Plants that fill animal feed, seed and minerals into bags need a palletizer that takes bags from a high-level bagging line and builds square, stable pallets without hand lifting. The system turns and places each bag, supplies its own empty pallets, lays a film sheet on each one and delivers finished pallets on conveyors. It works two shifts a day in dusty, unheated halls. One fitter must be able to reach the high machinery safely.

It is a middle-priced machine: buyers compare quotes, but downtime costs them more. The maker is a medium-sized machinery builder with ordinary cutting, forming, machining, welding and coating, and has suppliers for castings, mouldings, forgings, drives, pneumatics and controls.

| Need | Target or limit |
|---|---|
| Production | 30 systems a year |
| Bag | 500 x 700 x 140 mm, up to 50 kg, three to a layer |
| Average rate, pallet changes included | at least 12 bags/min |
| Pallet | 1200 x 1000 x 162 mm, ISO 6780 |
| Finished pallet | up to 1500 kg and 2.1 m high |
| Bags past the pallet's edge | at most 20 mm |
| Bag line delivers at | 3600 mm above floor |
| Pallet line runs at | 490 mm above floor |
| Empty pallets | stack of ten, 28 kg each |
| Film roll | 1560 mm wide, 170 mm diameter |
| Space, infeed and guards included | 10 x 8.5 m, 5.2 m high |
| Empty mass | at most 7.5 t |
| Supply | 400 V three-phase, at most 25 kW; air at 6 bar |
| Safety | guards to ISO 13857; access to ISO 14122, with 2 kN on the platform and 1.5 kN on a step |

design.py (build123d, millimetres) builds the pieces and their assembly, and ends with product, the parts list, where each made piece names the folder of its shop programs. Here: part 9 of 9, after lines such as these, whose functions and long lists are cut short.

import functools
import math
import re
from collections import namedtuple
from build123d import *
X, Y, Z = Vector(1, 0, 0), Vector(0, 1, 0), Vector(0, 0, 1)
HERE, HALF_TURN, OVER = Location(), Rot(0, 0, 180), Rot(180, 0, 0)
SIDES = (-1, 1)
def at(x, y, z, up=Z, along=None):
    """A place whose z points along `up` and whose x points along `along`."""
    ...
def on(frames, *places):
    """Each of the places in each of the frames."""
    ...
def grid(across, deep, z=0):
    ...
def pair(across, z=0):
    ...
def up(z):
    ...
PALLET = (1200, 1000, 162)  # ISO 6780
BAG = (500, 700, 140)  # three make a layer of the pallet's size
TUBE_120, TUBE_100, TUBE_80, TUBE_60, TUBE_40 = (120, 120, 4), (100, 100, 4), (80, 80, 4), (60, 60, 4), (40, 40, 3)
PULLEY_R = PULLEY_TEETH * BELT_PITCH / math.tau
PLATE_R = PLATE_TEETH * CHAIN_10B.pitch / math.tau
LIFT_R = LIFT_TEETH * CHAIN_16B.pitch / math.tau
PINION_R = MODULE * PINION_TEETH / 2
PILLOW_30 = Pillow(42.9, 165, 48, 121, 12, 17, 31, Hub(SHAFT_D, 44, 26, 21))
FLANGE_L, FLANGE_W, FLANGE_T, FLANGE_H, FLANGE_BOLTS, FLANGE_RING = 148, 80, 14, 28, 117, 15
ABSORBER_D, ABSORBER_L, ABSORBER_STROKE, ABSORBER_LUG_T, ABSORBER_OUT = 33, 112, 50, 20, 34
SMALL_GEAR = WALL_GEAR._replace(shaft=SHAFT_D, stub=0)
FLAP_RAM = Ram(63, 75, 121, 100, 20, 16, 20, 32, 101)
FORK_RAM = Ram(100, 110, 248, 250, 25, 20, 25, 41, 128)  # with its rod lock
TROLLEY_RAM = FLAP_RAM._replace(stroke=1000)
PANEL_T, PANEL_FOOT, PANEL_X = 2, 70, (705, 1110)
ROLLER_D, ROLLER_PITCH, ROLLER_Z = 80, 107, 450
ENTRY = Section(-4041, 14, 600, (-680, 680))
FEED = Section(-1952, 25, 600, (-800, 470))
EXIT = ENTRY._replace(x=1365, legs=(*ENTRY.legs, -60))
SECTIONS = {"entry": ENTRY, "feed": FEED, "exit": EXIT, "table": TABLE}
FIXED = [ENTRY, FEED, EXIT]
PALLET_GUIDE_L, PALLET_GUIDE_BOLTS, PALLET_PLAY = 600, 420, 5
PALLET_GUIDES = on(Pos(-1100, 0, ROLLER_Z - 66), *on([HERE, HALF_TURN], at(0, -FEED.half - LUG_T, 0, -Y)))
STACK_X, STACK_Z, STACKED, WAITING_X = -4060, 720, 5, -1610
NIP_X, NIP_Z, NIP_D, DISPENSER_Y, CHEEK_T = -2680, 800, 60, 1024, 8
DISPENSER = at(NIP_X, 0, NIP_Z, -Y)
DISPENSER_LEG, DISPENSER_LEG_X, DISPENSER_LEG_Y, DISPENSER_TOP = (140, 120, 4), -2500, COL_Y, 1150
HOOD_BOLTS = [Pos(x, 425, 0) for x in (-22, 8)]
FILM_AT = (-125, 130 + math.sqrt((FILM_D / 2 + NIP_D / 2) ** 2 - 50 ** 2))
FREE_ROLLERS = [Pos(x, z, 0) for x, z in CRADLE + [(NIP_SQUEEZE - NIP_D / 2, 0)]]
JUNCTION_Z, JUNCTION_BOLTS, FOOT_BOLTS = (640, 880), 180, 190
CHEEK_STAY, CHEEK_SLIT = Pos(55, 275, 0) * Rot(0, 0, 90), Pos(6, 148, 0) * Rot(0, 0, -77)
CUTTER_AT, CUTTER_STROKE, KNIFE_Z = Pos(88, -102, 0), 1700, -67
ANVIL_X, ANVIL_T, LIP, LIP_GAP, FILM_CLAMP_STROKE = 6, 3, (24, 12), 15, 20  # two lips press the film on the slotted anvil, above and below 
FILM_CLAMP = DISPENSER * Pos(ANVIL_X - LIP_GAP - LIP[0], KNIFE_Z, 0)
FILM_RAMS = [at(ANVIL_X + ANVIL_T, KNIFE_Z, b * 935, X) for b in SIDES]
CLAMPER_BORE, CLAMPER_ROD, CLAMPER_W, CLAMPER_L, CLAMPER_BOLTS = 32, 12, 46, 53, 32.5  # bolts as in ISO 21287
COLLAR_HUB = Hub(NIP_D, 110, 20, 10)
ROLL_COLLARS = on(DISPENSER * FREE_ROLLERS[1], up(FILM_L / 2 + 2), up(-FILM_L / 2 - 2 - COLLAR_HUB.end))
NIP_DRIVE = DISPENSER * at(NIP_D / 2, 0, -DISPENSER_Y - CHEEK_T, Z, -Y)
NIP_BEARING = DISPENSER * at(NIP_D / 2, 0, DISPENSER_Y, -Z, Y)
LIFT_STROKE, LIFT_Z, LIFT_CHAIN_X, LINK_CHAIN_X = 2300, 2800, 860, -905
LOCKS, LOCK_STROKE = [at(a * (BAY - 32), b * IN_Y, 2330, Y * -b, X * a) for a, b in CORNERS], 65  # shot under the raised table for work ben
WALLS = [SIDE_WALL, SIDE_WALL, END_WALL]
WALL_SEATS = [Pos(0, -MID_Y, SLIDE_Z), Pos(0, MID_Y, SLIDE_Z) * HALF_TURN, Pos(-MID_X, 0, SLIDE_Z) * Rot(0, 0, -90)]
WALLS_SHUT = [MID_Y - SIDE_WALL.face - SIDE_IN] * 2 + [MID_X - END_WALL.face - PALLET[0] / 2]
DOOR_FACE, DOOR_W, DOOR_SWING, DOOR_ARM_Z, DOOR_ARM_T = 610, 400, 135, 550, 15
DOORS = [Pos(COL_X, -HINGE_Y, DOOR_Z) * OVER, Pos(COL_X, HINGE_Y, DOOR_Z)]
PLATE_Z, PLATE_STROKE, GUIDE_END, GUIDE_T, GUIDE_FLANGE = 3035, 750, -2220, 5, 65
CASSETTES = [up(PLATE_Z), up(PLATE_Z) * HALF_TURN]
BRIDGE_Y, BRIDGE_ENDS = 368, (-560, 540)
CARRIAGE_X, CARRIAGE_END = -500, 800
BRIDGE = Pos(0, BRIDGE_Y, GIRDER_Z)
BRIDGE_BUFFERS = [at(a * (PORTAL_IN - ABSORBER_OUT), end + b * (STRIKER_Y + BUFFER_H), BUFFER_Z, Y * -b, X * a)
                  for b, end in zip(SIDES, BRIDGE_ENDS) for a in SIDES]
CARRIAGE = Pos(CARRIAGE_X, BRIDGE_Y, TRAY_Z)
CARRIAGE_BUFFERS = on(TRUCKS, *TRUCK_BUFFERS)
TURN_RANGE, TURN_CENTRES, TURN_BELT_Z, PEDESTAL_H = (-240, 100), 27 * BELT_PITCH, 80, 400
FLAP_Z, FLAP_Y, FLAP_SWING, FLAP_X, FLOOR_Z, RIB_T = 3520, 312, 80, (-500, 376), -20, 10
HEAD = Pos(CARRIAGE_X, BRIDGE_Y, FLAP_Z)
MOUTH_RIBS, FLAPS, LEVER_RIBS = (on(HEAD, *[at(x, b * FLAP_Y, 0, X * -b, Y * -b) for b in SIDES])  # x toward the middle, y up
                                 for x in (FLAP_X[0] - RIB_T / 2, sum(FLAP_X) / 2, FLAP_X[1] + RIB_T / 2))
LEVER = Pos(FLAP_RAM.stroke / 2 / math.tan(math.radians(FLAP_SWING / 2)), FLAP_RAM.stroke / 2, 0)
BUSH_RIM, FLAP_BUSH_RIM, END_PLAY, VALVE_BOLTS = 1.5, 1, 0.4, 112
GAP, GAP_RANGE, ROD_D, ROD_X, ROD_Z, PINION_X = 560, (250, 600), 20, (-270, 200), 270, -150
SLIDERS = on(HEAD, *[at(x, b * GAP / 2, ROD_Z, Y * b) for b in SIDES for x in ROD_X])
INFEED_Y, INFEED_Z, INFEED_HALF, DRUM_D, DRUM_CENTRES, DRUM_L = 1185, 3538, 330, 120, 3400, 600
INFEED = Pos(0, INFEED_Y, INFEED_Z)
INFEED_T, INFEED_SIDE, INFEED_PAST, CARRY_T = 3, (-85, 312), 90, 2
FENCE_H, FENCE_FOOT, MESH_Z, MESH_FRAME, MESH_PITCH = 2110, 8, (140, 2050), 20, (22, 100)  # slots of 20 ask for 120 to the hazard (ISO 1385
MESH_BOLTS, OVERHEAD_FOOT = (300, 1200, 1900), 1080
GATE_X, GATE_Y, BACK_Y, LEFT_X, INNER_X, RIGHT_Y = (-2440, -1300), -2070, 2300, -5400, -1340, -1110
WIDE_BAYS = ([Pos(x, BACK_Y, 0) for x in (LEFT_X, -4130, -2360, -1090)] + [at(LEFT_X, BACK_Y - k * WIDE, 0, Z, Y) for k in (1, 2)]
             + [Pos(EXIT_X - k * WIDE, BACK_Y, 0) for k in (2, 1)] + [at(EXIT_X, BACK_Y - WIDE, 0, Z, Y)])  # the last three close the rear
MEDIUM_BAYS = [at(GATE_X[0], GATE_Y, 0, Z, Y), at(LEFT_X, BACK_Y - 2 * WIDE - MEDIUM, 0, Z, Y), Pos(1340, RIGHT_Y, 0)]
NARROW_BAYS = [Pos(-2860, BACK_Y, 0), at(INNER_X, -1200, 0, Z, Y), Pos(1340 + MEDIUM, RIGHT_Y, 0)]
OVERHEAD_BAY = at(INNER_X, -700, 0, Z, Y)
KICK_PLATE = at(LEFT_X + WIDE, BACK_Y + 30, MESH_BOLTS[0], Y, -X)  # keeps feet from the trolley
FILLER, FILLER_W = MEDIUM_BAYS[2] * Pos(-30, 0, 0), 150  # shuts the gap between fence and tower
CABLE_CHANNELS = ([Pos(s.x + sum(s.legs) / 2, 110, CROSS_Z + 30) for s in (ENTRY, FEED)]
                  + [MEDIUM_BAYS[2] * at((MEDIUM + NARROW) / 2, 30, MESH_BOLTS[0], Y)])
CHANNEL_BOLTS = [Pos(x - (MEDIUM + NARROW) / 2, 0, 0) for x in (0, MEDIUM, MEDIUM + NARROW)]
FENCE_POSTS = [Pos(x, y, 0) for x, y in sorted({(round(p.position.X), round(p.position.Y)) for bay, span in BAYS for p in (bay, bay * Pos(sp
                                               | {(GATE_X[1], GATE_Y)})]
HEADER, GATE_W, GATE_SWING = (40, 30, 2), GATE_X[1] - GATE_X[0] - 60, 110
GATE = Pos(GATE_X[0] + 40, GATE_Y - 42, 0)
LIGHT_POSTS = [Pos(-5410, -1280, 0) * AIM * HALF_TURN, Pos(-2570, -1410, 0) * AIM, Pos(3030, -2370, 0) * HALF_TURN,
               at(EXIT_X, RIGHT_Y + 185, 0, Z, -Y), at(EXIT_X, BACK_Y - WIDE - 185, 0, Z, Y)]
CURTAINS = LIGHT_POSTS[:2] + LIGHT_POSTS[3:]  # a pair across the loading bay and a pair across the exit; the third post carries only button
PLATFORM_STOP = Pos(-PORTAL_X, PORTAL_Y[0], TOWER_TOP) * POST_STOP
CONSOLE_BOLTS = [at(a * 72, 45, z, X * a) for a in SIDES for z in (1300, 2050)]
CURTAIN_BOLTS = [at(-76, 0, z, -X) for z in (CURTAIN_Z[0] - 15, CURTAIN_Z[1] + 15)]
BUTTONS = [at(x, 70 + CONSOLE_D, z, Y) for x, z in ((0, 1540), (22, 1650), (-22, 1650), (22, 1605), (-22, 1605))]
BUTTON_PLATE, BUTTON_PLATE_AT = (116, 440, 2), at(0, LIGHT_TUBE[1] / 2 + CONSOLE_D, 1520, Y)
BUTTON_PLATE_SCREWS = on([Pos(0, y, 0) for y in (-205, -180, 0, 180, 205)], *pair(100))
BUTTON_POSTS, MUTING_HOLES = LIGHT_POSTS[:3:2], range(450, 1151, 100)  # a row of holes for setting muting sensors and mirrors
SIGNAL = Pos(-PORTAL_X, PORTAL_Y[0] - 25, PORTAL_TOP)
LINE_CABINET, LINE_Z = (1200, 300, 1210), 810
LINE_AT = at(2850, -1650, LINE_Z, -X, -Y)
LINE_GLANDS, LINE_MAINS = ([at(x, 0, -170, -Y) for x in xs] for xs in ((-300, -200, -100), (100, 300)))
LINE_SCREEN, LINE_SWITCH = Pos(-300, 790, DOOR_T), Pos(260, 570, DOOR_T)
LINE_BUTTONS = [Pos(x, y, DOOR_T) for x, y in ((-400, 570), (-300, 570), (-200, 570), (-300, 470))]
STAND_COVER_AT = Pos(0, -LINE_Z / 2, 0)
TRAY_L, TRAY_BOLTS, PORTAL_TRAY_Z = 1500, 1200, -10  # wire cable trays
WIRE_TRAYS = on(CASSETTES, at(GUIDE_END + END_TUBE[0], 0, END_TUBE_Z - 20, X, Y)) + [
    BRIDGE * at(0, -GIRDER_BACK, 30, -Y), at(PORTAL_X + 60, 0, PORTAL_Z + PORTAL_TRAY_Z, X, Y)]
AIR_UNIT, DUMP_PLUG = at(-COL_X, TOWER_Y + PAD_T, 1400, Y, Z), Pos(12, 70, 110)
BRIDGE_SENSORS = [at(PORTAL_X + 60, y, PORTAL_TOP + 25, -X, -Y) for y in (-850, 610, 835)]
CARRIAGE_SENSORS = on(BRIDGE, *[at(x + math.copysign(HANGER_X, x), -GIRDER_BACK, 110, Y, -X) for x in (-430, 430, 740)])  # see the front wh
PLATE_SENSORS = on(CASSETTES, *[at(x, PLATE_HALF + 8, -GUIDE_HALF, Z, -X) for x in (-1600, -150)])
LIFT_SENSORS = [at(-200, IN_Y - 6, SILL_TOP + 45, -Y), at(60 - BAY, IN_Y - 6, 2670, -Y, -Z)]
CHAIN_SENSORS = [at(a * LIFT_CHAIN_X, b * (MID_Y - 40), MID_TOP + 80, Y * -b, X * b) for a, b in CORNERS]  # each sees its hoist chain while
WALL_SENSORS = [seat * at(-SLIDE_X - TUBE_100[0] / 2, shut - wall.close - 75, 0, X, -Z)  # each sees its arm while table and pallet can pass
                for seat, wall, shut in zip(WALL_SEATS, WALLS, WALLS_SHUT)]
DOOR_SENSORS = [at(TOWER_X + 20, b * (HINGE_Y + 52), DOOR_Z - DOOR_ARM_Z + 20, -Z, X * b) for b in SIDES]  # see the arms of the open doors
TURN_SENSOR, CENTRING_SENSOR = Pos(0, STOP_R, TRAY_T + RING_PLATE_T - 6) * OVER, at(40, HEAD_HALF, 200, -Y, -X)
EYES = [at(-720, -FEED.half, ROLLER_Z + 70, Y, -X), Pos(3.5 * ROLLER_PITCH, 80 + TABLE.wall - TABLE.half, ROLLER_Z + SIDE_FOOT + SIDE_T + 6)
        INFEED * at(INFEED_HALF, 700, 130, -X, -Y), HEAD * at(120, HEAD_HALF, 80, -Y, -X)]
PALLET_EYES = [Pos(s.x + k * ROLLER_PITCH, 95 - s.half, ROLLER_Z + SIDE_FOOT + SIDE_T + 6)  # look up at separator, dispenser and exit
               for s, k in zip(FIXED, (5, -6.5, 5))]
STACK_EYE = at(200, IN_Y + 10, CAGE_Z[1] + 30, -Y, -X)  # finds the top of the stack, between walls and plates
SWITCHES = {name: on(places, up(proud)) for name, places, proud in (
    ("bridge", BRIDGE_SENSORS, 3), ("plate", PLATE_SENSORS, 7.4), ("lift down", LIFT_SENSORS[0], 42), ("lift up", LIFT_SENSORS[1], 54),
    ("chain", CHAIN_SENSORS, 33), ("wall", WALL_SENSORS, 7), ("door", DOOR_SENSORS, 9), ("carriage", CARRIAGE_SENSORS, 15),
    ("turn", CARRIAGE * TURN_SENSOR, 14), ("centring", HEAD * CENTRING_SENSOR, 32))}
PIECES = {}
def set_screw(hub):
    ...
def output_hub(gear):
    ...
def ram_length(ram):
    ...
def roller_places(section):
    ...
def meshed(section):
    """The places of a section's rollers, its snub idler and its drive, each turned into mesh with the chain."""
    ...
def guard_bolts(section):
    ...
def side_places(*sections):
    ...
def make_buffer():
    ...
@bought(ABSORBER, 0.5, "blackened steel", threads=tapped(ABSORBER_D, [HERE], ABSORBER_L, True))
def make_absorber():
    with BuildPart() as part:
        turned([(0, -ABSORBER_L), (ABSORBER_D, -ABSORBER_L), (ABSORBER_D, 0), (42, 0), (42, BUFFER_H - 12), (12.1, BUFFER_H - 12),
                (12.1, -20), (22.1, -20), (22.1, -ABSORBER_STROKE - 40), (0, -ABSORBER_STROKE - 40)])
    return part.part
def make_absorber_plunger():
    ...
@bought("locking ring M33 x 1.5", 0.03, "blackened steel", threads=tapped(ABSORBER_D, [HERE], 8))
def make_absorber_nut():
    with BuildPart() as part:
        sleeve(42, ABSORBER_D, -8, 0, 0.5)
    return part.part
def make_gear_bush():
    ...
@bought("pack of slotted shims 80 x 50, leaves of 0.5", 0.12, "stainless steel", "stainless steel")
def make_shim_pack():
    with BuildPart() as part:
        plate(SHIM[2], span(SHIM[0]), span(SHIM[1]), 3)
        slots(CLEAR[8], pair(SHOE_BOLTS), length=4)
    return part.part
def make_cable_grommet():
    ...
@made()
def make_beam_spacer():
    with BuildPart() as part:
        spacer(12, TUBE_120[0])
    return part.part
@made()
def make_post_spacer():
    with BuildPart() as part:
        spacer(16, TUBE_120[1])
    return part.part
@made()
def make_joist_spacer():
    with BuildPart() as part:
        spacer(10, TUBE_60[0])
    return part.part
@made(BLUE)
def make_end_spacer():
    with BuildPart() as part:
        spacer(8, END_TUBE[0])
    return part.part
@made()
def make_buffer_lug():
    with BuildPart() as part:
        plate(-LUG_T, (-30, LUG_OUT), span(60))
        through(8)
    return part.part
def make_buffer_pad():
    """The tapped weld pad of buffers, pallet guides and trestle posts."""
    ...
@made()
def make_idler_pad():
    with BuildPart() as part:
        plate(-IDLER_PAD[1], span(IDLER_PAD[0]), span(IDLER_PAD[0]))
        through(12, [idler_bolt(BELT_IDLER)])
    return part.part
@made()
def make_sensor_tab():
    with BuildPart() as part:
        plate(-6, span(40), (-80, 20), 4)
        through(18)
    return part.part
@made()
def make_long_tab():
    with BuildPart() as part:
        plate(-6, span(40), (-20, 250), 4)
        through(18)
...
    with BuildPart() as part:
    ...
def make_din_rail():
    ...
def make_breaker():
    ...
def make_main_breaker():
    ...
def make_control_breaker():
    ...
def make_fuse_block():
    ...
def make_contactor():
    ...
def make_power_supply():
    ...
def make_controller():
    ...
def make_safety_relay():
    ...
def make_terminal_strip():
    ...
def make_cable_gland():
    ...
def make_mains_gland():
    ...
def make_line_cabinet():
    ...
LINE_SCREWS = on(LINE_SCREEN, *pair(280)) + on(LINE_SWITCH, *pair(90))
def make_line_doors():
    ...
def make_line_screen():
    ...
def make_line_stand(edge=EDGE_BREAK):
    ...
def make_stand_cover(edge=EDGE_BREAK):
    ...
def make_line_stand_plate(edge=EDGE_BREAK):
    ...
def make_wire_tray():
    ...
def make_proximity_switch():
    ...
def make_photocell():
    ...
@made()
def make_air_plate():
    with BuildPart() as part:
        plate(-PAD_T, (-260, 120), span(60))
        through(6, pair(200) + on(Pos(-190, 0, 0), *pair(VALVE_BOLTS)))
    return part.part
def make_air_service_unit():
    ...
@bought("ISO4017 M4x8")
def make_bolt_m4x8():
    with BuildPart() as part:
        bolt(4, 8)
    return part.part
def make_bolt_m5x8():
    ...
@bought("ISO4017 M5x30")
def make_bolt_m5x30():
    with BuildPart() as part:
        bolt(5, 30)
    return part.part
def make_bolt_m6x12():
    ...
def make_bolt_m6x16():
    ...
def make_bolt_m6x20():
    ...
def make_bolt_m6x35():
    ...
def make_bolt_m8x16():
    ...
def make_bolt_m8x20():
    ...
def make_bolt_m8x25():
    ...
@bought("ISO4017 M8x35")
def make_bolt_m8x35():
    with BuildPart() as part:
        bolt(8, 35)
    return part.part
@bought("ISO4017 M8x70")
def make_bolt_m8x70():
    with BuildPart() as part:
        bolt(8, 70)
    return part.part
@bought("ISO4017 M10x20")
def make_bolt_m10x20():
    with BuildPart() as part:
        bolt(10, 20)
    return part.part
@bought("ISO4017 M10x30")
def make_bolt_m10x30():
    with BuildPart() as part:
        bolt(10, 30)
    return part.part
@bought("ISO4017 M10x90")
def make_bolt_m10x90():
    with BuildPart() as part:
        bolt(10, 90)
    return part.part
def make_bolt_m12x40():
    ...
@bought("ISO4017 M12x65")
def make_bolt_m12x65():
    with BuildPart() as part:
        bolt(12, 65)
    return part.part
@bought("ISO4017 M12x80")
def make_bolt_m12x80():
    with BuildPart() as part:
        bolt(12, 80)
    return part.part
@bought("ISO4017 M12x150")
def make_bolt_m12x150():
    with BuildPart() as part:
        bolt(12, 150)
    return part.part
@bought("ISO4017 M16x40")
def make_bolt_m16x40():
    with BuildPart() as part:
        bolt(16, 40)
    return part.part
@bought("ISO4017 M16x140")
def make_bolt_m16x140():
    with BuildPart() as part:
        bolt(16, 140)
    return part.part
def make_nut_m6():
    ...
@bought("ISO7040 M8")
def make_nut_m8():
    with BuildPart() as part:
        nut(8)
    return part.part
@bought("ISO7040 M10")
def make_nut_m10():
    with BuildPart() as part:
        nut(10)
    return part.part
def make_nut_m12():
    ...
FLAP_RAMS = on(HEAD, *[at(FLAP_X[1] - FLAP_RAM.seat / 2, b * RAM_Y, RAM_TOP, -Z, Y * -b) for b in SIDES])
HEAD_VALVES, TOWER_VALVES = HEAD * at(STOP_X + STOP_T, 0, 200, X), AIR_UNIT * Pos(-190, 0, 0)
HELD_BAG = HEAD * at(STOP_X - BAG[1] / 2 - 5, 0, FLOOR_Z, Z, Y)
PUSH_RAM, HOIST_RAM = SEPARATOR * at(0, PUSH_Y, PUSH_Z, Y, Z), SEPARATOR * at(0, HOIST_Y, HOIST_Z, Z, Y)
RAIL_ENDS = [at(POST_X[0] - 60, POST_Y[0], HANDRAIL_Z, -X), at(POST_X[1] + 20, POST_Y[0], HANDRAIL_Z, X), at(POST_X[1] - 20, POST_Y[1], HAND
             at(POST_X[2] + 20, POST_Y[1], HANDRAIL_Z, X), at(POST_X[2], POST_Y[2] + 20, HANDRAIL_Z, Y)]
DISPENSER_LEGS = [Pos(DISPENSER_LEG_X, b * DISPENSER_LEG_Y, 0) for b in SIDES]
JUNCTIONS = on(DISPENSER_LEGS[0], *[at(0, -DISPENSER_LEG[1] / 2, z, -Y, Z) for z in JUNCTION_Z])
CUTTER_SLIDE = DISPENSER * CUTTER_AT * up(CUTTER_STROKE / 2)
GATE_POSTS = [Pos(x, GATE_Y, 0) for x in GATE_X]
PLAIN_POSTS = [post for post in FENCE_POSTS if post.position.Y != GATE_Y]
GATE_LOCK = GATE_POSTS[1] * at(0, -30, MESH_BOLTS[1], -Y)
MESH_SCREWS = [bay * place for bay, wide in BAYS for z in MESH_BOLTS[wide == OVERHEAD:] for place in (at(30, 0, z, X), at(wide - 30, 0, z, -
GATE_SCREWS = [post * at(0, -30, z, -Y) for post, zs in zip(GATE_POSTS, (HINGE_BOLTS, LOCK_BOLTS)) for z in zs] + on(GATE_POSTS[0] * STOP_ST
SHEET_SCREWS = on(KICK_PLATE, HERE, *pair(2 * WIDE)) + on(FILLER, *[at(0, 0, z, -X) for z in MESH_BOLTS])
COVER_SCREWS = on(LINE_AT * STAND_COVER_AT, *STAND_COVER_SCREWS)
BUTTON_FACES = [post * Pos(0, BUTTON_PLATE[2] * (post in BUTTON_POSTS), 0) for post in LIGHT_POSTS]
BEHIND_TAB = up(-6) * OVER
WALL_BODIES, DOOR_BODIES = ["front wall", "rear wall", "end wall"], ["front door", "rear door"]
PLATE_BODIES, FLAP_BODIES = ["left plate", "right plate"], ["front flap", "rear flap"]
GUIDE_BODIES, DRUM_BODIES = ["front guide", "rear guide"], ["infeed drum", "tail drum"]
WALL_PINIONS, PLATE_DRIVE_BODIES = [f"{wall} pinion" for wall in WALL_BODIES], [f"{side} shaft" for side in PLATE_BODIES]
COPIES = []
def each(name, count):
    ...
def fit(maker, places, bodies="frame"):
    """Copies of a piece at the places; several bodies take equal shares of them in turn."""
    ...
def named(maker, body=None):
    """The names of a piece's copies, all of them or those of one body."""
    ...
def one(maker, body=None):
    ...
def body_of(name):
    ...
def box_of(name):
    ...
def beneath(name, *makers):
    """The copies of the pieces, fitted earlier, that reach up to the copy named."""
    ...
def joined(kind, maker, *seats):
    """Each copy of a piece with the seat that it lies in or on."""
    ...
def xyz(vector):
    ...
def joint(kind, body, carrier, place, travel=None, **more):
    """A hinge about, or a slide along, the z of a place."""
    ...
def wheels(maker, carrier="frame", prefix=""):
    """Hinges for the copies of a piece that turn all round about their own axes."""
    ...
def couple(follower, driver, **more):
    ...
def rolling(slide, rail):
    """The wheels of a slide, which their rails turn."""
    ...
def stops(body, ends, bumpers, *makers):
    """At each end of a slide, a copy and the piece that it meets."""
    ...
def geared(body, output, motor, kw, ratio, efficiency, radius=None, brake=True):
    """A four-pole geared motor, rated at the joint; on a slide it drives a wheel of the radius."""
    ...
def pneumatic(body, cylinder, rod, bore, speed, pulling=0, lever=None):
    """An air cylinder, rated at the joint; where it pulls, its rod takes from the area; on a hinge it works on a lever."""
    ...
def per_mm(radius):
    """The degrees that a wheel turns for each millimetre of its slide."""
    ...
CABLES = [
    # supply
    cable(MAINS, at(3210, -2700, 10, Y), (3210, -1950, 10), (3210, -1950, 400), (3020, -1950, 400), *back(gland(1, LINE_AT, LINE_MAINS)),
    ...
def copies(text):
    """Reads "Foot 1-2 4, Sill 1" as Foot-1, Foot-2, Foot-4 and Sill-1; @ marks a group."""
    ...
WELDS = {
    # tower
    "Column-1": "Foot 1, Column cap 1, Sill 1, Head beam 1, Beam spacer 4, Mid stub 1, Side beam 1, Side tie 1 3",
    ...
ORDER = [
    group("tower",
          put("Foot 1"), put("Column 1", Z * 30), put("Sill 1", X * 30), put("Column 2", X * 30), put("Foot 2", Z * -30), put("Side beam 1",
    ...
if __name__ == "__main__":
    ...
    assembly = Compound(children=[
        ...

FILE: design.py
        *fit(make_snub_sprocket, [meshed(s)[-2] * up(s.chain) for s in FIXED], ["entry snub", "feed snub", "exit snub"]),  # Snub sprocket
        *fit(make_roller_axle, [at(s.x + x, 0, ROLLER_Z, Y) for s in FIXED for x in roller_places(s)]),  # Roller axle
        *fit(make_roller, [place for s in FIXED for place in meshed(s)[:-2]],
             [body for name in ("entry", "feed", "exit") for body in each(f"{name} roller", SECTIONS[name].rollers)]),  # Roller
        *fit(make_short_chain, [at(s.x, s.chain, ROLLER_Z, Y) for s in (ENTRY, EXIT)]),  # Short chain
        *fit(make_long_chain, [at(FEED.x, FEED.chain, ROLLER_Z, Y)]),  # Long chain
        *fit(make_short_guard, side_places(ENTRY, EXIT)[1::2]),  # Short guard
        *fit(make_long_guard, side_places(FEED)[1:]),  # Long guard
        *fit(make_bolt_m5x8, [place for s in FIXED for place in on(side_places(s)[1], *guard_bolts(s))]),  # Bolt M5x8
        *fit(make_pallet_guide, PALLET_GUIDES),  # Pallet guide
        *fit(make_bolt_m8x16, on(PALLET_GUIDES, *pair(PALLET_GUIDE_BOLTS, 5))),  # Bolt M8x16
        *fit(make_photocell, [EYES[0], *PALLET_EYES, STACK_EYE]),  # Photocell
        *fit(make_sensor_nut, on([EYES[0], *PALLET_EYES, STACK_EYE], BEHIND_TAB)),  # Sensor nut
        # sheet dispenser
        *fit(make_dispenser_leg, DISPENSER_LEGS),  # Dispenser leg
        *fit(make_dispenser_foot, DISPENSER_LEGS),  # Dispenser foot
        *fit(make_dispenser_cap, on(DISPENSER_LEGS, up(DISPENSER_TOP))),  # Dispenser cap
        *fit(make_side_tie, [Pos(DISPENSER_LEG_X, 0, DISPENSER_TOP - 60)]),  # Side tie
        *fit(make_dispenser_cheek, on(DISPENSER, up(DISPENSER_Y), up(-DISPENSER_Y - CHEEK_T))),  # Dispenser cheek
        *fit(make_trough, [DISPENSER]),  # Trough
        *fit(make_cheek_stay, [DISPENSER * CHEEK_STAY]),  # Cheek stay
        *fit(make_bolt_m8x25, on(DISPENSER * CHEEK_STAY, *on(STAY_ENDS, up(CHEEK_T)))),  # Bolt M8x25
        *fit(make_anvil, [DISPENSER]),  # Anvil
        *fit(make_dispenser_back, [at(NIP_X + 80, 0, NIP_Z + 70, X)]),  # Dispenser back
        *fit(make_flange_bearing, [NIP_BEARING]),  # Flange bearing
        *fit(make_flange_ring, [NIP_BEARING * up(FLANGE_RING)], "nip"),  # Flange ring
        *fit(make_bolt_m12x40, on(NIP_BEARING * OVER, *pair(FLANGE_BOLTS, CHEEK_T))),  # Bolt M12x40
        *fit(make_nut_m12, on(NIP_BEARING, *pair(FLANGE_BOLTS, FLANGE_T))),  # Nut M12
        *fit(make_nip_roller, [NIP_DRIVE], "nip"),  # Nip roller
        *fit(make_set_screw, [NIP_BEARING * up(FLANGE_RING) * set_screw(PILLOW_30.ring)], "nip"),  # Set screw
        *fit(make_nip_motor, [NIP_DRIVE]),  # Nip motor
        *fit(make_nip_output, [NIP_DRIVE], "nip"),  # Nip output
        *fit(make_set_screw, [NIP_DRIVE * set_screw(output_hub(SMALL_GEAR))], "nip"),  # Set screw
        *fit(make_bolt_m8x20, on(NIP_DRIVE, *grid(*SMALL_GEAR.bolts, CHEEK_T))),  # Bolt M8x20
        *fit(make_cradle_axle, [DISPENSER * FREE_ROLLERS[2]]),  # Cradle axle
        *fit(make_cradle_roller, [DISPENSER * FREE_ROLLERS[2]], "counter roller"),  # Cradle roller
        *fit(make_cradle_axle, on(DISPENSER, *FREE_ROLLERS[:2])),  # Cradle axle
        *fit(make_cradle_roller, on(DISPENSER, *FREE_ROLLERS[:2]), each("cradle roller", 2)),  # Cradle roller
        *fit(make_roll_collar, ROLL_COLLARS, "cradle roller 2"),  # Roll collar
        *fit(make_set_screw, on(ROLL_COLLARS, set_screw(COLLAR_HUB)), "cradle roller 2"),  # Set screw
        *fit(make_clamp_cylinder, on(DISPENSER, *FILM_RAMS)),  # Clamp cylinder
        *fit(make_bolt_m6x12, on(on(DISPENSER, *on(FILM_RAMS, OVER)), *grid(CLAMPER_BOLTS, CLAMPER_BOLTS, ANVIL_T))),  # Bolt M6x12
        *fit(make_clamp_rod, on(DISPENSER, *FILM_RAMS), "film clamp"),  # Clamp rod
        *fit(make_clamp_bar, [FILM_CLAMP * Pos(-TUBE_40[0] / 2, 0, 0)], "film clamp"),  # Clamp bar
        *fit(make_clamp_lip, on(FILM_CLAMP, *[Pos(0, b * (LIP[1] / 2 + 4), 0) for b in SIDES]), "film clamp"),  # Clamp lip
        *fit(make_bolt_m8x16, on(DISPENSER, *on(FILM_RAMS, CLAMP_ROD_END * up(TUBE_40[2]))), "film clamp"),  # Bolt M8x16
        *fit(make_bolt_m8x20, on(on(DISPENSER, *FREE_ROLLERS), *on([HERE, OVER], up(DISPENSER_Y + CHEEK_T)))),  # Bolt M8x20
        *fit(make_cutter_barrel, [DISPENSER * CUTTER_AT]),  # Cutter barrel
        *fit(make_cutter_slide, [CUTTER_SLIDE], "knife"),  # Cutter slide
        *fit(make_knife, [CUTTER_SLIDE * at(0, 34, 0, Y)], "knife"),  # Knife
        *fit(make_bolt_m6x12, on(CUTTER_SLIDE, *on(BLADE_BOLTS, up(2))), "knife"),  # Bolt M6x12
        *fit(make_bolt_m6x20, on(DISPENSER * CUTTER_AT, *on(CUTTER_BOLTS, up(CHEEK_T)))),  # Bolt M6x20
        *fit(make_film_roll, [DISPENSER * Pos(*FILM_AT, 0)], "film roll"),  # Film roll
        *fit(make_hood, [DISPENSER]),  # Hood
        *fit(make_hood_end, on(DISPENSER, up(DISPENSER_Y + CHEEK_T), up(-DISPENSER_Y - CHEEK_T - 3))),  # Hood end
        *fit(make_bolt_m6x20, on(on(DISPENSER, *HOOD_BOLTS), *on([HERE, OVER], up(DISPENSER_Y + CHEEK_T + 3)))),  # Bolt M6x20
        *fit(make_nut_m6, on(on(DISPENSER, *HOOD_BOLTS), *on([HERE, OVER], up(-DISPENSER_Y)))),  # Nut M6
        *fit(make_rivet_nut, on(JUNCTIONS, *pair(JUNCTION_BOLTS))),  # Rivet nut
        *fit(make_junction_box, JUNCTIONS),  # Junction box
        *fit(make_bolt_m6x20, on(JUNCTIONS, *pair(JUNCTION_BOLTS, 6))),  # Bolt M6x20
        # fittings and sensors
        *fit(make_rivet_nut, on(WIRE_TRAYS, *pair(TRAY_BOLTS)), ["frame", "frame", "bridge", "frame"]),  # Rivet nut
        *fit(make_wire_tray, WIRE_TRAYS, ["frame", "frame", "bridge", "frame"]),  # Wire tray
        *fit(make_bolt_m6x20, on(WIRE_TRAYS, *pair(TRAY_BOLTS, 6)), ["frame", "frame", "bridge", "frame"]),  # Bolt M6x20
        *fit(make_proximity_switch, [place for name in ("bridge", "plate", "lift down", "lift up", "chain", "wall", "door")
                                     for place in SWITCHES[name]]),  # Proximity switch
        *fit(make_sensor_nut, on(BRIDGE_SENSORS + PLATE_SENSORS + LIFT_SENSORS + CHAIN_SENSORS + WALL_SENSORS + DOOR_SENSORS, BEHIND_TAB)),  # Sensor nut
        *fit(make_proximity_switch, SWITCHES["carriage"] + SWITCHES["turn"] + SWITCHES["centring"], ["bridge"] * 3 + ["carriage", "head"]),  # Proximity switch
        *fit(make_sensor_nut, on([*CARRIAGE_SENSORS, CARRIAGE * TURN_SENSOR, HEAD * CENTRING_SENSOR], BEHIND_TAB),
             ["bridge"] * 3 + ["carriage", "head"]),  # Sensor nut
        *fit(make_signal_foot, [SIGNAL]),  # Signal foot
        *fit(make_blue_lamp, [SIGNAL]),  # Blue lamp
        *fit(make_red_lamp, [SIGNAL]),  # Red lamp
        *fit(make_bolt_m6x12, on(SIGNAL, *pair(84, 6))),  # Bolt M6x12
        *fit(make_air_service_unit, [AIR_UNIT]),  # Air service unit
        *fit(make_bolt_m6x20, on(AIR_UNIT, *pair(200, 6))),  # Bolt M6x20
        *fit(make_valve_block, [TOWER_VALVES]),  # Valve block
        *fit(make_bolt_m6x20, on(TOWER_VALVES, *pair(VALVE_BOLTS, 8))),  # Bolt M6x20
        # guards
        *fit(make_fence_foot, PLAIN_POSTS),  # Fence foot
        *fit(make_fence_post, PLAIN_POSTS),  # Fence post
        *fit(make_fence_post, GATE_POSTS),  # Fence post
        *fit(make_fence_foot, GATE_POSTS),  # Fence foot
        *fit(make_gate_header, [Pos(sum(GATE_X) / 2, GATE_Y, z) for z in (45, FENCE_H - 25)]),  # Gate header
        *fit(make_post_plug, on(FENCE_POSTS, up(FENCE_H - 4))),  # Post plug
        *fit(make_rivet_nut, MESH_SCREWS + GATE_SCREWS + SHEET_SCREWS + on(CABLE_CHANNELS[2], *CHANNEL_BOLTS)),  # Rivet nut
        *fit(make_wide_panel, WIDE_BAYS),  # Wide panel
        *fit(make_medium_panel, MEDIUM_BAYS),  # Medium panel
        *fit(make_narrow_panel, NARROW_BAYS),  # Narrow panel
        *fit(make_overhead_panel, [OVERHEAD_BAY]),  # Overhead panel
        *fit(make_bolt_m6x35, on(MESH_SCREWS, up(MESH_FRAME))),  # Bolt M6x35
        *fit(make_kick_plate, [KICK_PLATE]),  # Kick plate
        *fit(make_fence_filler, [FILLER]),  # Fence filler
        *fit(make_bolt_m6x16, on(SHEET_SCREWS, up(3)) + on(CABLE_CHANNELS[2] * up(2), *CHANNEL_BOLTS)),  # Bolt M6x16
        *fit(make_gate_switch, [GATE_LOCK]),  # Gate switch
        *fit(make_gate_hinge, on(GATE, *map(up, MESH_BOLTS[::2]))),  # Gate hinge
        *fit(make_gate, [GATE * Pos(0, 42, 0)], "gate"),  # Gate
        *fit(make_stop_box, [GATE_POSTS[0] * STOP_STATION, PLATFORM_STOP]),  # Stop box
        *fit(make_stop_knob, [GATE_POSTS[0] * STOP_STATION, PLATFORM_STOP]),  # Stop knob
        *fit(make_rivet_nut, on(PLATFORM_STOP, *pair(100))),  # Rivet nut
        *fit(make_bolt_m6x20, on(GATE_SCREWS + on(PLATFORM_STOP, *pair(100)), up(6))),  # Bolt M6x20
        *fit(make_light_post_foot, LIGHT_POSTS),  # Light post foot
        *fit(make_light_post, LIGHT_POSTS),  # Light post
        *fit(make_light_post_cap, on(LIGHT_POSTS, up(FENCE_H - 4))),  # Light post cap
        *fit(make_rivet_nut, on(LIGHT_POSTS, *on(CONSOLE_BOLTS, up(-2))) + on(CURTAINS, *on(CURTAIN_BOLTS, up(-6)))),  # Rivet nut
        *fit(make_console, [post for post in LIGHT_POSTS if post not in BUTTON_POSTS]),  # Console
        *fit(make_button_console, BUTTON_POSTS),  # Button console
        *fit(make_button_plate, on(BUTTON_POSTS, BUTTON_PLATE_AT)),  # Button plate
        *fit(make_bolt_m6x12, on(on(BUTTON_POSTS, BUTTON_PLATE_AT * up(BUTTON_PLATE[2])), *BUTTON_PLATE_SCREWS)),  # Bolt M6x12
        *fit(make_nut_m6, on(on(BUTTON_POSTS, BUTTON_PLATE_AT * up(-2) * OVER), *BUTTON_PLATE_SCREWS)),  # Nut M6
        *fit(make_stop_button, on(BUTTON_FACES, BUTTONS[0])),  # Stop button
        *fit(make_push_button, on(BUTTON_FACES[:3:2], *BUTTONS[1:])),  # Push button
        *fit(make_button_nut, on(on(BUTTON_FACES, BUTTONS[0]) + on(BUTTON_FACES[:3:2], *BUTTONS[1:]), up(-2))),  # Button nut
        *fit(make_light_curtain, CURTAINS),  # Light curtain
        *fit(make_bolt_m6x16, on(LIGHT_POSTS, *CONSOLE_BOLTS)),  # Bolt M6x16
        *fit(make_bolt_m6x20, on(CURTAINS, *CURTAIN_BOLTS)),  # Bolt M6x20
        # line cabinet
        *fit(make_line_stand, [LINE_AT]),  # Line stand
        *fit(make_line_stand_plate, on(LINE_AT, at(0, -LINE_Z, 0, Y), at(0, -6, 0, Y))),  # Line stand plate
        *fit(make_rivet_nut, COVER_SCREWS),  # Rivet nut
        *fit(make_stand_cover, [LINE_AT * STAND_COVER_AT]),  # Stand cover
        *fit(make_bolt_m6x16, on(COVER_SCREWS, up(PANEL_T))),  # Bolt M6x16
        *fit(make_line_cabinet, [LINE_AT]),  # Line cabinet
        *fit(make_cable_gland, on(LINE_AT, *LINE_GLANDS)),  # Cable gland
        *fit(make_mains_gland, on(LINE_AT, *LINE_MAINS)),  # Mains gland
        *fit(make_bolt_m6x12, on(LINE_AT, *LINE_BOLTS)),  # Bolt M6x12
        *fit(make_line_doors, [LINE_AT]),  # Line doors
        *fit(make_line_screen, [LINE_AT * LINE_SCREEN]),  # Line screen
        *fit(make_main_switch, [LINE_AT * LINE_SWITCH]),  # Main switch
        *fit(make_bolt_m6x12, on(LINE_AT, *on(LINE_SCREWS, up(6)))),  # Bolt M6x12
        *fit(make_stop_button, [LINE_AT * LINE_BUTTONS[0]]),  # Stop button
        *fit(make_push_button, on(LINE_AT, *LINE_BUTTONS[1:])),  # Push button
        *fit(make_button_nut, on(LINE_AT, *on(LINE_BUTTONS, up(-6)))),  # Button nut
        # the work
        *fit(make_pallet, [Pos(STACK_X, 0, STACK_Z + k * PALLET[2]) for k in range(STACKED)], "forks"),  # Pallet
        *fit(make_pallet, [Pos(x, 0, ROLLER_Z + ROLLER_D / 2) for x in (WAITING_X, 0)], ["waiting pallet", "pallet"]),  # Pallet
        *fit(make_bag, on(INFEED, *[Pos(0, y, DRUM_D / 2 + CARRY_T) for y in (500, 2200)])),  # Bag
        *fit(make_bag, [HELD_BAG], "bag"),  # Bag
    ])

    BRIDGE_RANGE, CARRIAGE_RANGE = [end - BRIDGE_Y for end in BRIDGE_ENDS], [a * CARRIAGE_END - CARRIAGE_X for a in SIDES]
    GUIDE_RANGE = [(gap - GAP) / 2 for gap in GAP_RANGE]
    OVER_LAYER, SET_DOWN = {"bridge": -BAG[0] / 2 - BRIDGE_Y, "carriage": 690, "head": -180}, ROLLER_Z + ROLLER_D / 2 - STACK_Z
    RELEASED = {**OVER_LAYER, **dict.fromkeys(FLAP_BODIES, FLAP_SWING), **dict.fromkeys(PLATE_BODIES, PLATE_STROKE)}
    ON_PLATES = box_of(one(make_sliding_plate)).max.Z - HELD_BAG.position.Z
    ON_PALLET = ROLLER_Z + ROLLER_D / 2 + PALLET[2] + LIFT_STROKE - HELD_BAG.position.Z
    CHAINS = dict(zip(["entry", "exit", "feed", "table"], named(make_short_chain) + named(make_long_chain) + named(make_table_chain)))
    FRONT_SPROCKETS, REAR_SPROCKETS = named(make_lift_sprocket, "front lift shaft"), named(make_lift_sprocket, "lift shaft")

    product = {
        "name": "High-infeed bag palletizer",
        "yearly": 30,

        "pieces": PIECES,
        "bodies": {body: [copy.name for copy in COPIES if copy.body == body] for body in dict.fromkeys(copy.body for copy in COPIES)},
        "joins": [
            *[[first, other, "weld"] for first, others in WELDS.items() for other in copies(others)],
            *joined("press", make_gear_bush, make_lift_gear_plate, make_door_shelf, make_bridge_gear_plate),
            *joined("glue", make_clamp_lip, make_clamp_bar), *joined("glue", make_pane, make_lower_panel), *joined("press", make_cable_grommet, make_guide_column),
            *joined("press", make_post_plug, make_fence_post),
            *[[bush, named(make_guide_slider)[k // 2], "press"] for k, bush in enumerate(named(make_slider_bush))],
            *joined("press", make_flap_bush, make_mouth_rib, make_lever_rib),
            *joined("press", make_rail_plug, make_walkway_handrail, make_front_handrail, make_end_handrail)[:len(RAIL_ENDS)],
            *joined("press", make_rail_plug, make_ladder_handrail)[len(RAIL_ENDS):],
            *joined("crimp", make_rivet_nut, make_column, make_sill, make_guide_column, make_mid_beam, make_cabinet_seat, make_cabinet_lintel, make_side_arm,
                    make_end_arm, make_guide_end_tube, make_portal_beam, make_girder, make_dispenser_leg, make_fence_post, make_light_post,
                    make_line_stand, make_portal_post),
            *[clip for maker in (make_breaker, make_main_breaker, make_control_breaker, make_fuse_block, make_contactor, make_power_supply, make_controller,
                                 make_safety_relay, make_terminal_strip) for clip in joined("snap", maker, make_din_rail)],
            *[[axle, side, "rests"] for axle in named(make_roller_axle) + named(make_table_axle)
              for side in beneath(axle, make_short_side, make_long_side, make_table_side)],
            *[[load, bearer, "rests"] for load in named(make_pallet, "forks") + named(make_bag, "frame")
              for bearer in beneath(load, make_fork, make_pallet, make_infeed_belt)],
        ],
        "joints": [
            # gantry and head
            joint("slide", "bridge", "frame", BRIDGE * at(0, 0, 0, Y), BRIDGE_RANGE),
            joint("slide", "carriage", "bridge", CARRIAGE * at(0, 0, 0, X), CARRIAGE_RANGE),
            joint("hinge", "head", "carriage", CARRIAGE, TURN_RANGE),
            *[joint("hinge", body, "head", place * OVER, (0, FLAP_SWING)) for body, place in zip(FLAP_BODIES, FLAPS)],
            *[joint("hinge", f"{side} cylinder", "head", ram * at(0, 0, 0, Y), (-15, 15)) for side, ram in zip(("front", "rear"), FLAP_RAMS)],
            *[joint("slide", f"{side} rod", f"{side} cylinder", ram, (0, FLAP_RAM.stroke)) for side, ram in zip(("front", "rear"), FLAP_RAMS)],
            *[joint("slide", body, "head", place, GUIDE_RANGE) for body, place in zip(GUIDE_BODIES, SLIDERS[::2])],
            *[joint("slide", body, carrier, place * OVER, (0, ABSORBER_STROKE))
              for name, carrier, places in (("portal", "frame", BRIDGE_BUFFERS), ("truck", "bridge", CARRIAGE_BUFFERS))
              for body, place in zip(each(f"{name} absorber", 4), places)],
            # layer forming and lift
            *[joint("slide", body, "frame", place * at(0, 0, 0, -X), (0, PLATE_STROKE)) for body, place in zip(PLATE_BODIES, CASSETTES)],
            # At WALLS_SHUT the cage squares a layer to this pallet and the table passes; further in, for narrower pallets and tables, the walls'
            # switches stop the lift, and while the table is up they stop the walls
            *[joint("slide", body, "frame", seat * at(0, 0, 0, Y), (-wall.open, wall.close)) for body, seat, wall in zip(WALL_BODIES, WALL_SEATS, WALLS)],
            *[joint("hinge", body, "frame", place, (0, DOOR_SWING)) for body, place in zip(DOOR_BODIES, DOORS)],
            joint("slide", "lift", "frame", up(ROLLER_Z), (0, LIFT_STROKE)),
            *[joint("slide", body, "frame", place, (0, LOCK_STROKE)) for body, place in zip(each("table lock", 4), LOCKS)],
            # pallet separator, sheet dispenser and gate
            joint("slide", "trolley", "frame", PUSH_RAM, (0, TROLLEY_RAM.stroke)),
            joint("slide", "forks", "trolley", HOIST_RAM, (-FORK_RAM.stroke, 0)),
            joint("slide", "film clamp", "frame", FILM_CLAMP * at(0, 0, 0, X), (0, FILM_CLAMP_STROKE)),
            joint("slide", "knife", "frame", CUTTER_SLIDE * OVER, (0, CUTTER_STROKE)),
            joint("hinge", "gate", "frame", GATE, (-GATE_SWING, 0), holds_by="hand"),  # shut, the switch's magnet holds it while it has power
            joint("slide", "bag", "head", HELD_BAG, (ON_PALLET - LIFT_STROKE, 100), loose=True, after=RELEASED),
            joint("slide", "pallet", "lift", at(0, 0, ROLLER_Z, X), (0, EXIT.x), loose=True),
            joint("slide", "waiting pallet", "frame", Pos(WAITING_X, 0, ROLLER_Z), (0, 320), loose=True),
            joint("slide", "film roll", "frame", DISPENSER * at(*FILM_AT, 0, (Y - X).normalized(), Z), (0, 400), loose=True),
            # shafts, pulleys, wheels and rollers
            *[hinge for maker in (make_torque_tube, make_lift_shaft, make_lift_idler, make_wall_output, make_plate_shaft, make_plate_idler,
                                  make_drum_shell, make_roller_output, make_snub_sprocket, make_roller, make_nip_roller, make_cradle_roller)
              for hinge in wheels(maker) if not hinge["moves"].startswith("table")],
            *wheels(make_roller_output, "lift", "table"), *wheels(make_snub_sprocket, "lift", "table"), *wheels(make_table_roller, "lift"),
            *wheels(make_idler_pulley, "frame", "bridge"), *wheels(make_idler_pulley, "bridge", "carriage"),
            *wheels(make_carriage_output, "bridge"), *wheels(make_turn_shaft, "carriage"), *wheels(make_centring_output, "head"),
            *[hinge for slide in ("bridge", "carriage", "trolley", "forks", *PLATE_BODIES) for maker in (make_track_wheel, make_flanged_wheel, make_plain_wheel)
              for hinge in wheels(maker, slide, slide)],
        ],
        "stops": [
            *stops("bridge", BRIDGE_RANGE, named(make_absorber_plunger)[:4:2], make_buffer_pad),
            *stops("carriage", CARRIAGE_RANGE, named(make_absorber_plunger)[:3:-2], make_short_bulkhead, make_bulkhead),
            *stops("lift", (0, LIFT_STROKE), [one(make_buffer, "frame"), one(make_buffer, "lift")], make_table_bearer, make_slide_sleeve),
            *stops("trolley", (0, TROLLEY_RAM.stroke), named(make_trolley_rod) * 2, make_trolley_cylinder),
            *stops("forks", (-FORK_RAM.stroke, 0), named(make_fork_rod) * 2, make_fork_cylinder),
            *stops("knife", (0, CUTTER_STROKE), named(make_cutter_slide) * 2, make_cutter_barrel),
        ],
        "followers": [{"joint": body_of(plunger), "between": [plunger, striker], "toward": -1} for plunger, striker in
                      zip(named(make_absorber_plunger), named(make_buffer_pad, "bridge") + [named(make_bulkhead)[2]] * 2 + [one(make_short_bulkhead)] * 2)],
        "loops": [{"between": [f"{side} rod", f"{side} flap"], "at": xyz((ram * up(ram_length(FLAP_RAM))).position), "axis": X}
                  for side, ram in zip(("front", "rear"), FLAP_RAMS)],
        "couples": [
            # gantry and head
            couple(one(make_pulley, "cross shaft"), one(make_belt_clamp, "bridge"), belt=one(make_bridge_belt), ratio=per_mm(PULLEY_R)),
            *[couple(one(make_idler_pulley, idler), pulley_, belt=belt)
              for idler, pulley_, belt in zip(each("bridge idler", 2), named(make_pulley, "cross shaft"), named(make_bridge_belt))],
            couple(one(make_pulley, "carriage pulley"), one(make_belt_clamp, "carriage"), belt=one(make_carriage_belt), ratio=per_mm(PULLEY_R)),
            couple(one(make_idler_pulley, "carriage idler"), one(make_pulley, "carriage pulley"), belt=one(make_carriage_belt)),
            couple(one(make_pulley, "turn shaft"), one(make_spindle_pulley), belt=one(make_turn_belt)),
            couple(one(make_pinion, "centring pinion"), one(make_centring_rack, "front guide"), ratio=per_mm(PINION_R)),
            couple(one(make_centring_rack, "rear guide"), one(make_pinion, "centring pinion"), ratio=1 / per_mm(PINION_R)),
            *rolling("bridge", make_bridge_rail), *rolling("carriage", make_carriage_rail),
            # layer forming
            *[couple(one(make_plate_sprocket, shaft_), one(make_plate_link, body), belt=chain, ratio=per_mm(PLATE_R))
              for body, shaft_, chain in zip(PLATE_BODIES, PLATE_DRIVE_BODIES, named(make_plate_chain)[::2])],
            *[couple(idler, wheel, belt=chain) for idler, wheel, chain in zip(named(make_plate_idler), named(make_plate_sprocket), named(make_plate_chain))],
            *[wheel for body in PLATE_BODIES for wheel in rolling(body, make_plate_rail)],
            *[couple(one(make_pinion, body), bar, ratio=-per_mm(PINION_R)) for body, bar in zip(WALL_PINIONS, named(make_wall_rack))],
            # lift
            couple(REAR_SPROCKETS[1], named(make_lift_link)[-1], belt=named(make_lift_chain)[-1], ratio=per_mm(LIFT_R)),
            couple(FRONT_SPROCKETS[2], REAR_SPROCKETS[2], belt=one(make_link_chain)),
            *[couple(idler, wheel, belt=chain)
              for idler, wheel, chain in zip(named(make_lift_idler), FRONT_SPROCKETS[:2] + REAR_SPROCKETS[:2], named(make_lift_chain))],
            # conveyors, pallet separator and sheet dispenser
            *[couple(roller, one(make_roller_sprocket, f"{section} drive"), belt=chain) for section, chain in CHAINS.items()
              for roller in named(make_roller) + named(make_table_roller) + named(make_snub_sprocket) if body_of(roller).startswith(section)],
            couple(*named(make_drum_shell)[::-1], belt=one(make_infeed_belt)),
            *rolling("trolley", make_track), *rolling("forks", make_mast_leg),
            couple(one(make_cradle_roller, "counter roller"), one(make_nip_roller), friction=True),
        ],
        "drives": [
            geared("bridge", one(make_bridge_output), make_bridge_motor, 1.5, 6.5, 0.94, PULLEY_R),
            geared("carriage", one(make_carriage_output), make_carriage_motor, 2.2, 5, 0.94, PULLEY_R),
            geared("head", one(make_turn_output), make_turn_motor, 0.55, 25, 0.94),
            geared("front guide", one(make_centring_output), make_centring_motor, 0.37, 25, 0.75, PINION_R),
            *[pneumatic(flap, cylinder, rod, FLAP_RAM.bore, 320, FLAP_RAM.rod, LEVER.position.X)
              for flap, cylinder, rod in zip(FLAP_BODIES, named(make_flap_cylinder), named(make_flap_rod))],
            *[geared(body, output, make_plate_motor, 0.75, 15, 0.94, PLATE_R) for body, output in zip(PLATE_BODIES, named(make_plate_output))],
            *[geared(body, output, make_wall_motor, 0.37, 100, 0.4, PINION_R) for body, output in zip(WALL_BODIES, named(make_wall_output))],
            *[geared(body, output, make_door_motor, 0.75, 150, 0.94) for body, output in zip(DOOR_BODIES, named(make_door_output))],
            geared("lift", one(make_lift_output), make_lift_motor, 5.5, 40, 0.94, LIFT_R),
            geared("infeed drum", one(make_infeed_output), make_infeed_motor, 0.75, 6, 0.94, brake=False),
            *[geared(body_of(output), output, make_roller_motor, 0.75, 30, 0.75) for output in named(make_roller_output)],
            geared("nip", one(make_nip_output), make_nip_motor, 0.37, 25, 0.75, brake=False),
            pneumatic("trolley", one(make_trolley_cylinder), one(make_trolley_rod), TROLLEY_RAM.bore, 300, TROLLEY_RAM.rod),
            {**pneumatic("forks", one(make_fork_cylinder), one(make_fork_rod), FORK_RAM.bore, 100), "brake": True},
            pneumatic("film clamp", one(make_clamp_cylinder), one(make_clamp_rod), CLAMPER_BORE, 100, CLAMPER_ROD),  # one of two
            pneumatic("knife", one(make_cutter_barrel), one(make_cutter_slide), 25, 1500),
        ],
        "tools": [{"on": one(make_head_body), "at": xyz(HEAD.position), "payload_kg": 50},
                  {"on": one(make_table_arm), "at": [0, 0, ROLLER_Z + ROLLER_D / 2], "payload_kg": 1500}],
        # Supply rails
        #   400 V, three phases, 36 A: site feed, line switch and main switch (5 x 10 mm2, M32 glands), then in 10 mm2 the 40 A breaker, two
        #     contactors in series and five 20 A breakers. Each breaker feeds one string of hybrid cable (4 x 2.5 mm2, 24 V, CANopen, safe stop).
        #   24 V, 20 A: 6 A breaker, power supply, four 4 A fuses, for controller, screens, safety relay, sensors, valves and lamps.
        #   Earth: from the mains cable to the terminals, then to studs on case, doors, mounting plate and frame, and in each string to its motors.
        #   The cabinet loses about 110 W through its walls and needs no fan.
        #   Air, 6 bar: service unit, valve terminal on the tower (trolley, forks, knife, film clamp), rotary union, valve terminal on the head (flaps).
        # Drivers: each motor carries its own inverter, which reads its thermal protector and works its brake and encoder.
        #   String 1, 8 A (12 A peak): front wall, end wall, left plate, rear wall, infeed.
        #   String 2, 5 A (8 A peak): feed conveyor, nip, entry conveyor.
        #   String 3, 11 A (17 A peak): lift, whose chopper turns the 3.5 kW of a sinking pallet into heat in the braking resistor.
        #   String 4, 13 A (20 A peak): right plate, bridge, then by energy chains carriage and turn, then by the slip ring centring.
        #   String 5, 8 A (12 A peak): front door, rear door, exit conveyor, then by an energy chain the table.
        #   The valve terminals are bus nodes that drive their own coils: the tower's has its cable from the controller, the head's ends string 4.
        # Inputs: proximity switches, the flaps' sensors into their valve terminal.
        #   Every positioned axis has a home switch; a hoist chain that leaves its switch stops the lift.
        # Stop circuit: nine stop buttons, the gate switch, two light curtains and the safety catch lie in two channels on the safety relay: those of
        #   the loading bay by terminal 0, of the exit and line cabinet by 1, of platform and catch by 10. The relay's own outputs drop both contactors,
        #   the inverters' safe stop, the dump valve (terminal 11) and, after a delay, the gate's magnet; brakes and rod lock close by their springs.
        "cables": CABLES,
        "order": ORDER,
        "show": [
            {"move": {"lift": LIFT_STROKE, "bridge": -150, "carriage": -CARRIAGE_X, "head": -90, "forks": SET_DOWN}, "seconds": 1.2},
            {"move": {"bridge": BRIDGE_RANGE[1] - ABSORBER_STROKE - 2, "infeed drum": 720, "forks": 0}, "seconds": 0.5},  # dock short of the absorbers
            {"move": {"bridge": -150, "front guide": (BAG[0] - GAP) / 2}, "seconds": 0.4},  # centre the bag
            {"move": OVER_LAYER, "seconds": 0.7},
            {"move": {**dict.fromkeys(FLAP_BODIES, FLAP_SWING), "front guide": 0}, "seconds": 0.3},
            {"move": {"bag": ON_PLATES}, "seconds": 0.3},
            {"move": dict.fromkeys(FLAP_BODIES, 0), "seconds": 0.3},
            {"move": dict.fromkeys(PLATE_BODIES, PLATE_STROKE), "seconds": 0.7},  # the strippers hold the layer back
            {"move": {"bag": ON_PALLET}, "seconds": 0.2},
            {"move": {body: shut - 1 for body, shut in zip(WALL_BODIES, WALLS_SHUT)}, "seconds": 0.4},  # square the layer
            {"move": {**dict.fromkeys(WALL_BODIES, 0), "nip": 720}, "seconds": 0.3},
            {"move": {"lift": 0, "bag": ON_PALLET - LIFT_STROKE, "film clamp": FILM_CLAMP_STROKE}, "seconds": 1.2},
            {"move": {**dict.fromkeys(PLATE_BODIES, 0), **dict.fromkeys(DOOR_BODIES, DOOR_SWING), "exit drive": 720, "knife": CUTTER_STROKE}, "seconds": 0.9},
        ],
        "carries": [{"on": named(make_table_roller), "newtons": 14700},  # a full pallet
                    {"on": named(make_fork), "newtons": 2750},  # ten empty ones
                    {"on": named(make_flap), "newtons": 490}, {"on": named(make_sliding_plate), "newtons": 2450},
                    {"on": named(make_deck), "newtons": 2000}, {"on": named(make_tread)[5:6], "newtons": 1500}],  # ISO 14122
        "stands": False,
        "mounted": [name for maker in (make_foot, make_leg_shoe, make_sleeper, make_dispenser_foot, make_ladder_foot, make_fence_foot, make_light_post_foot)
                    for name in named(maker) if box_of(name).min.Z < 1] + [one(make_line_stand_plate)],
        "spec": {"grams": 5_800_000, "volts": 400, "watts": 18350},
    }
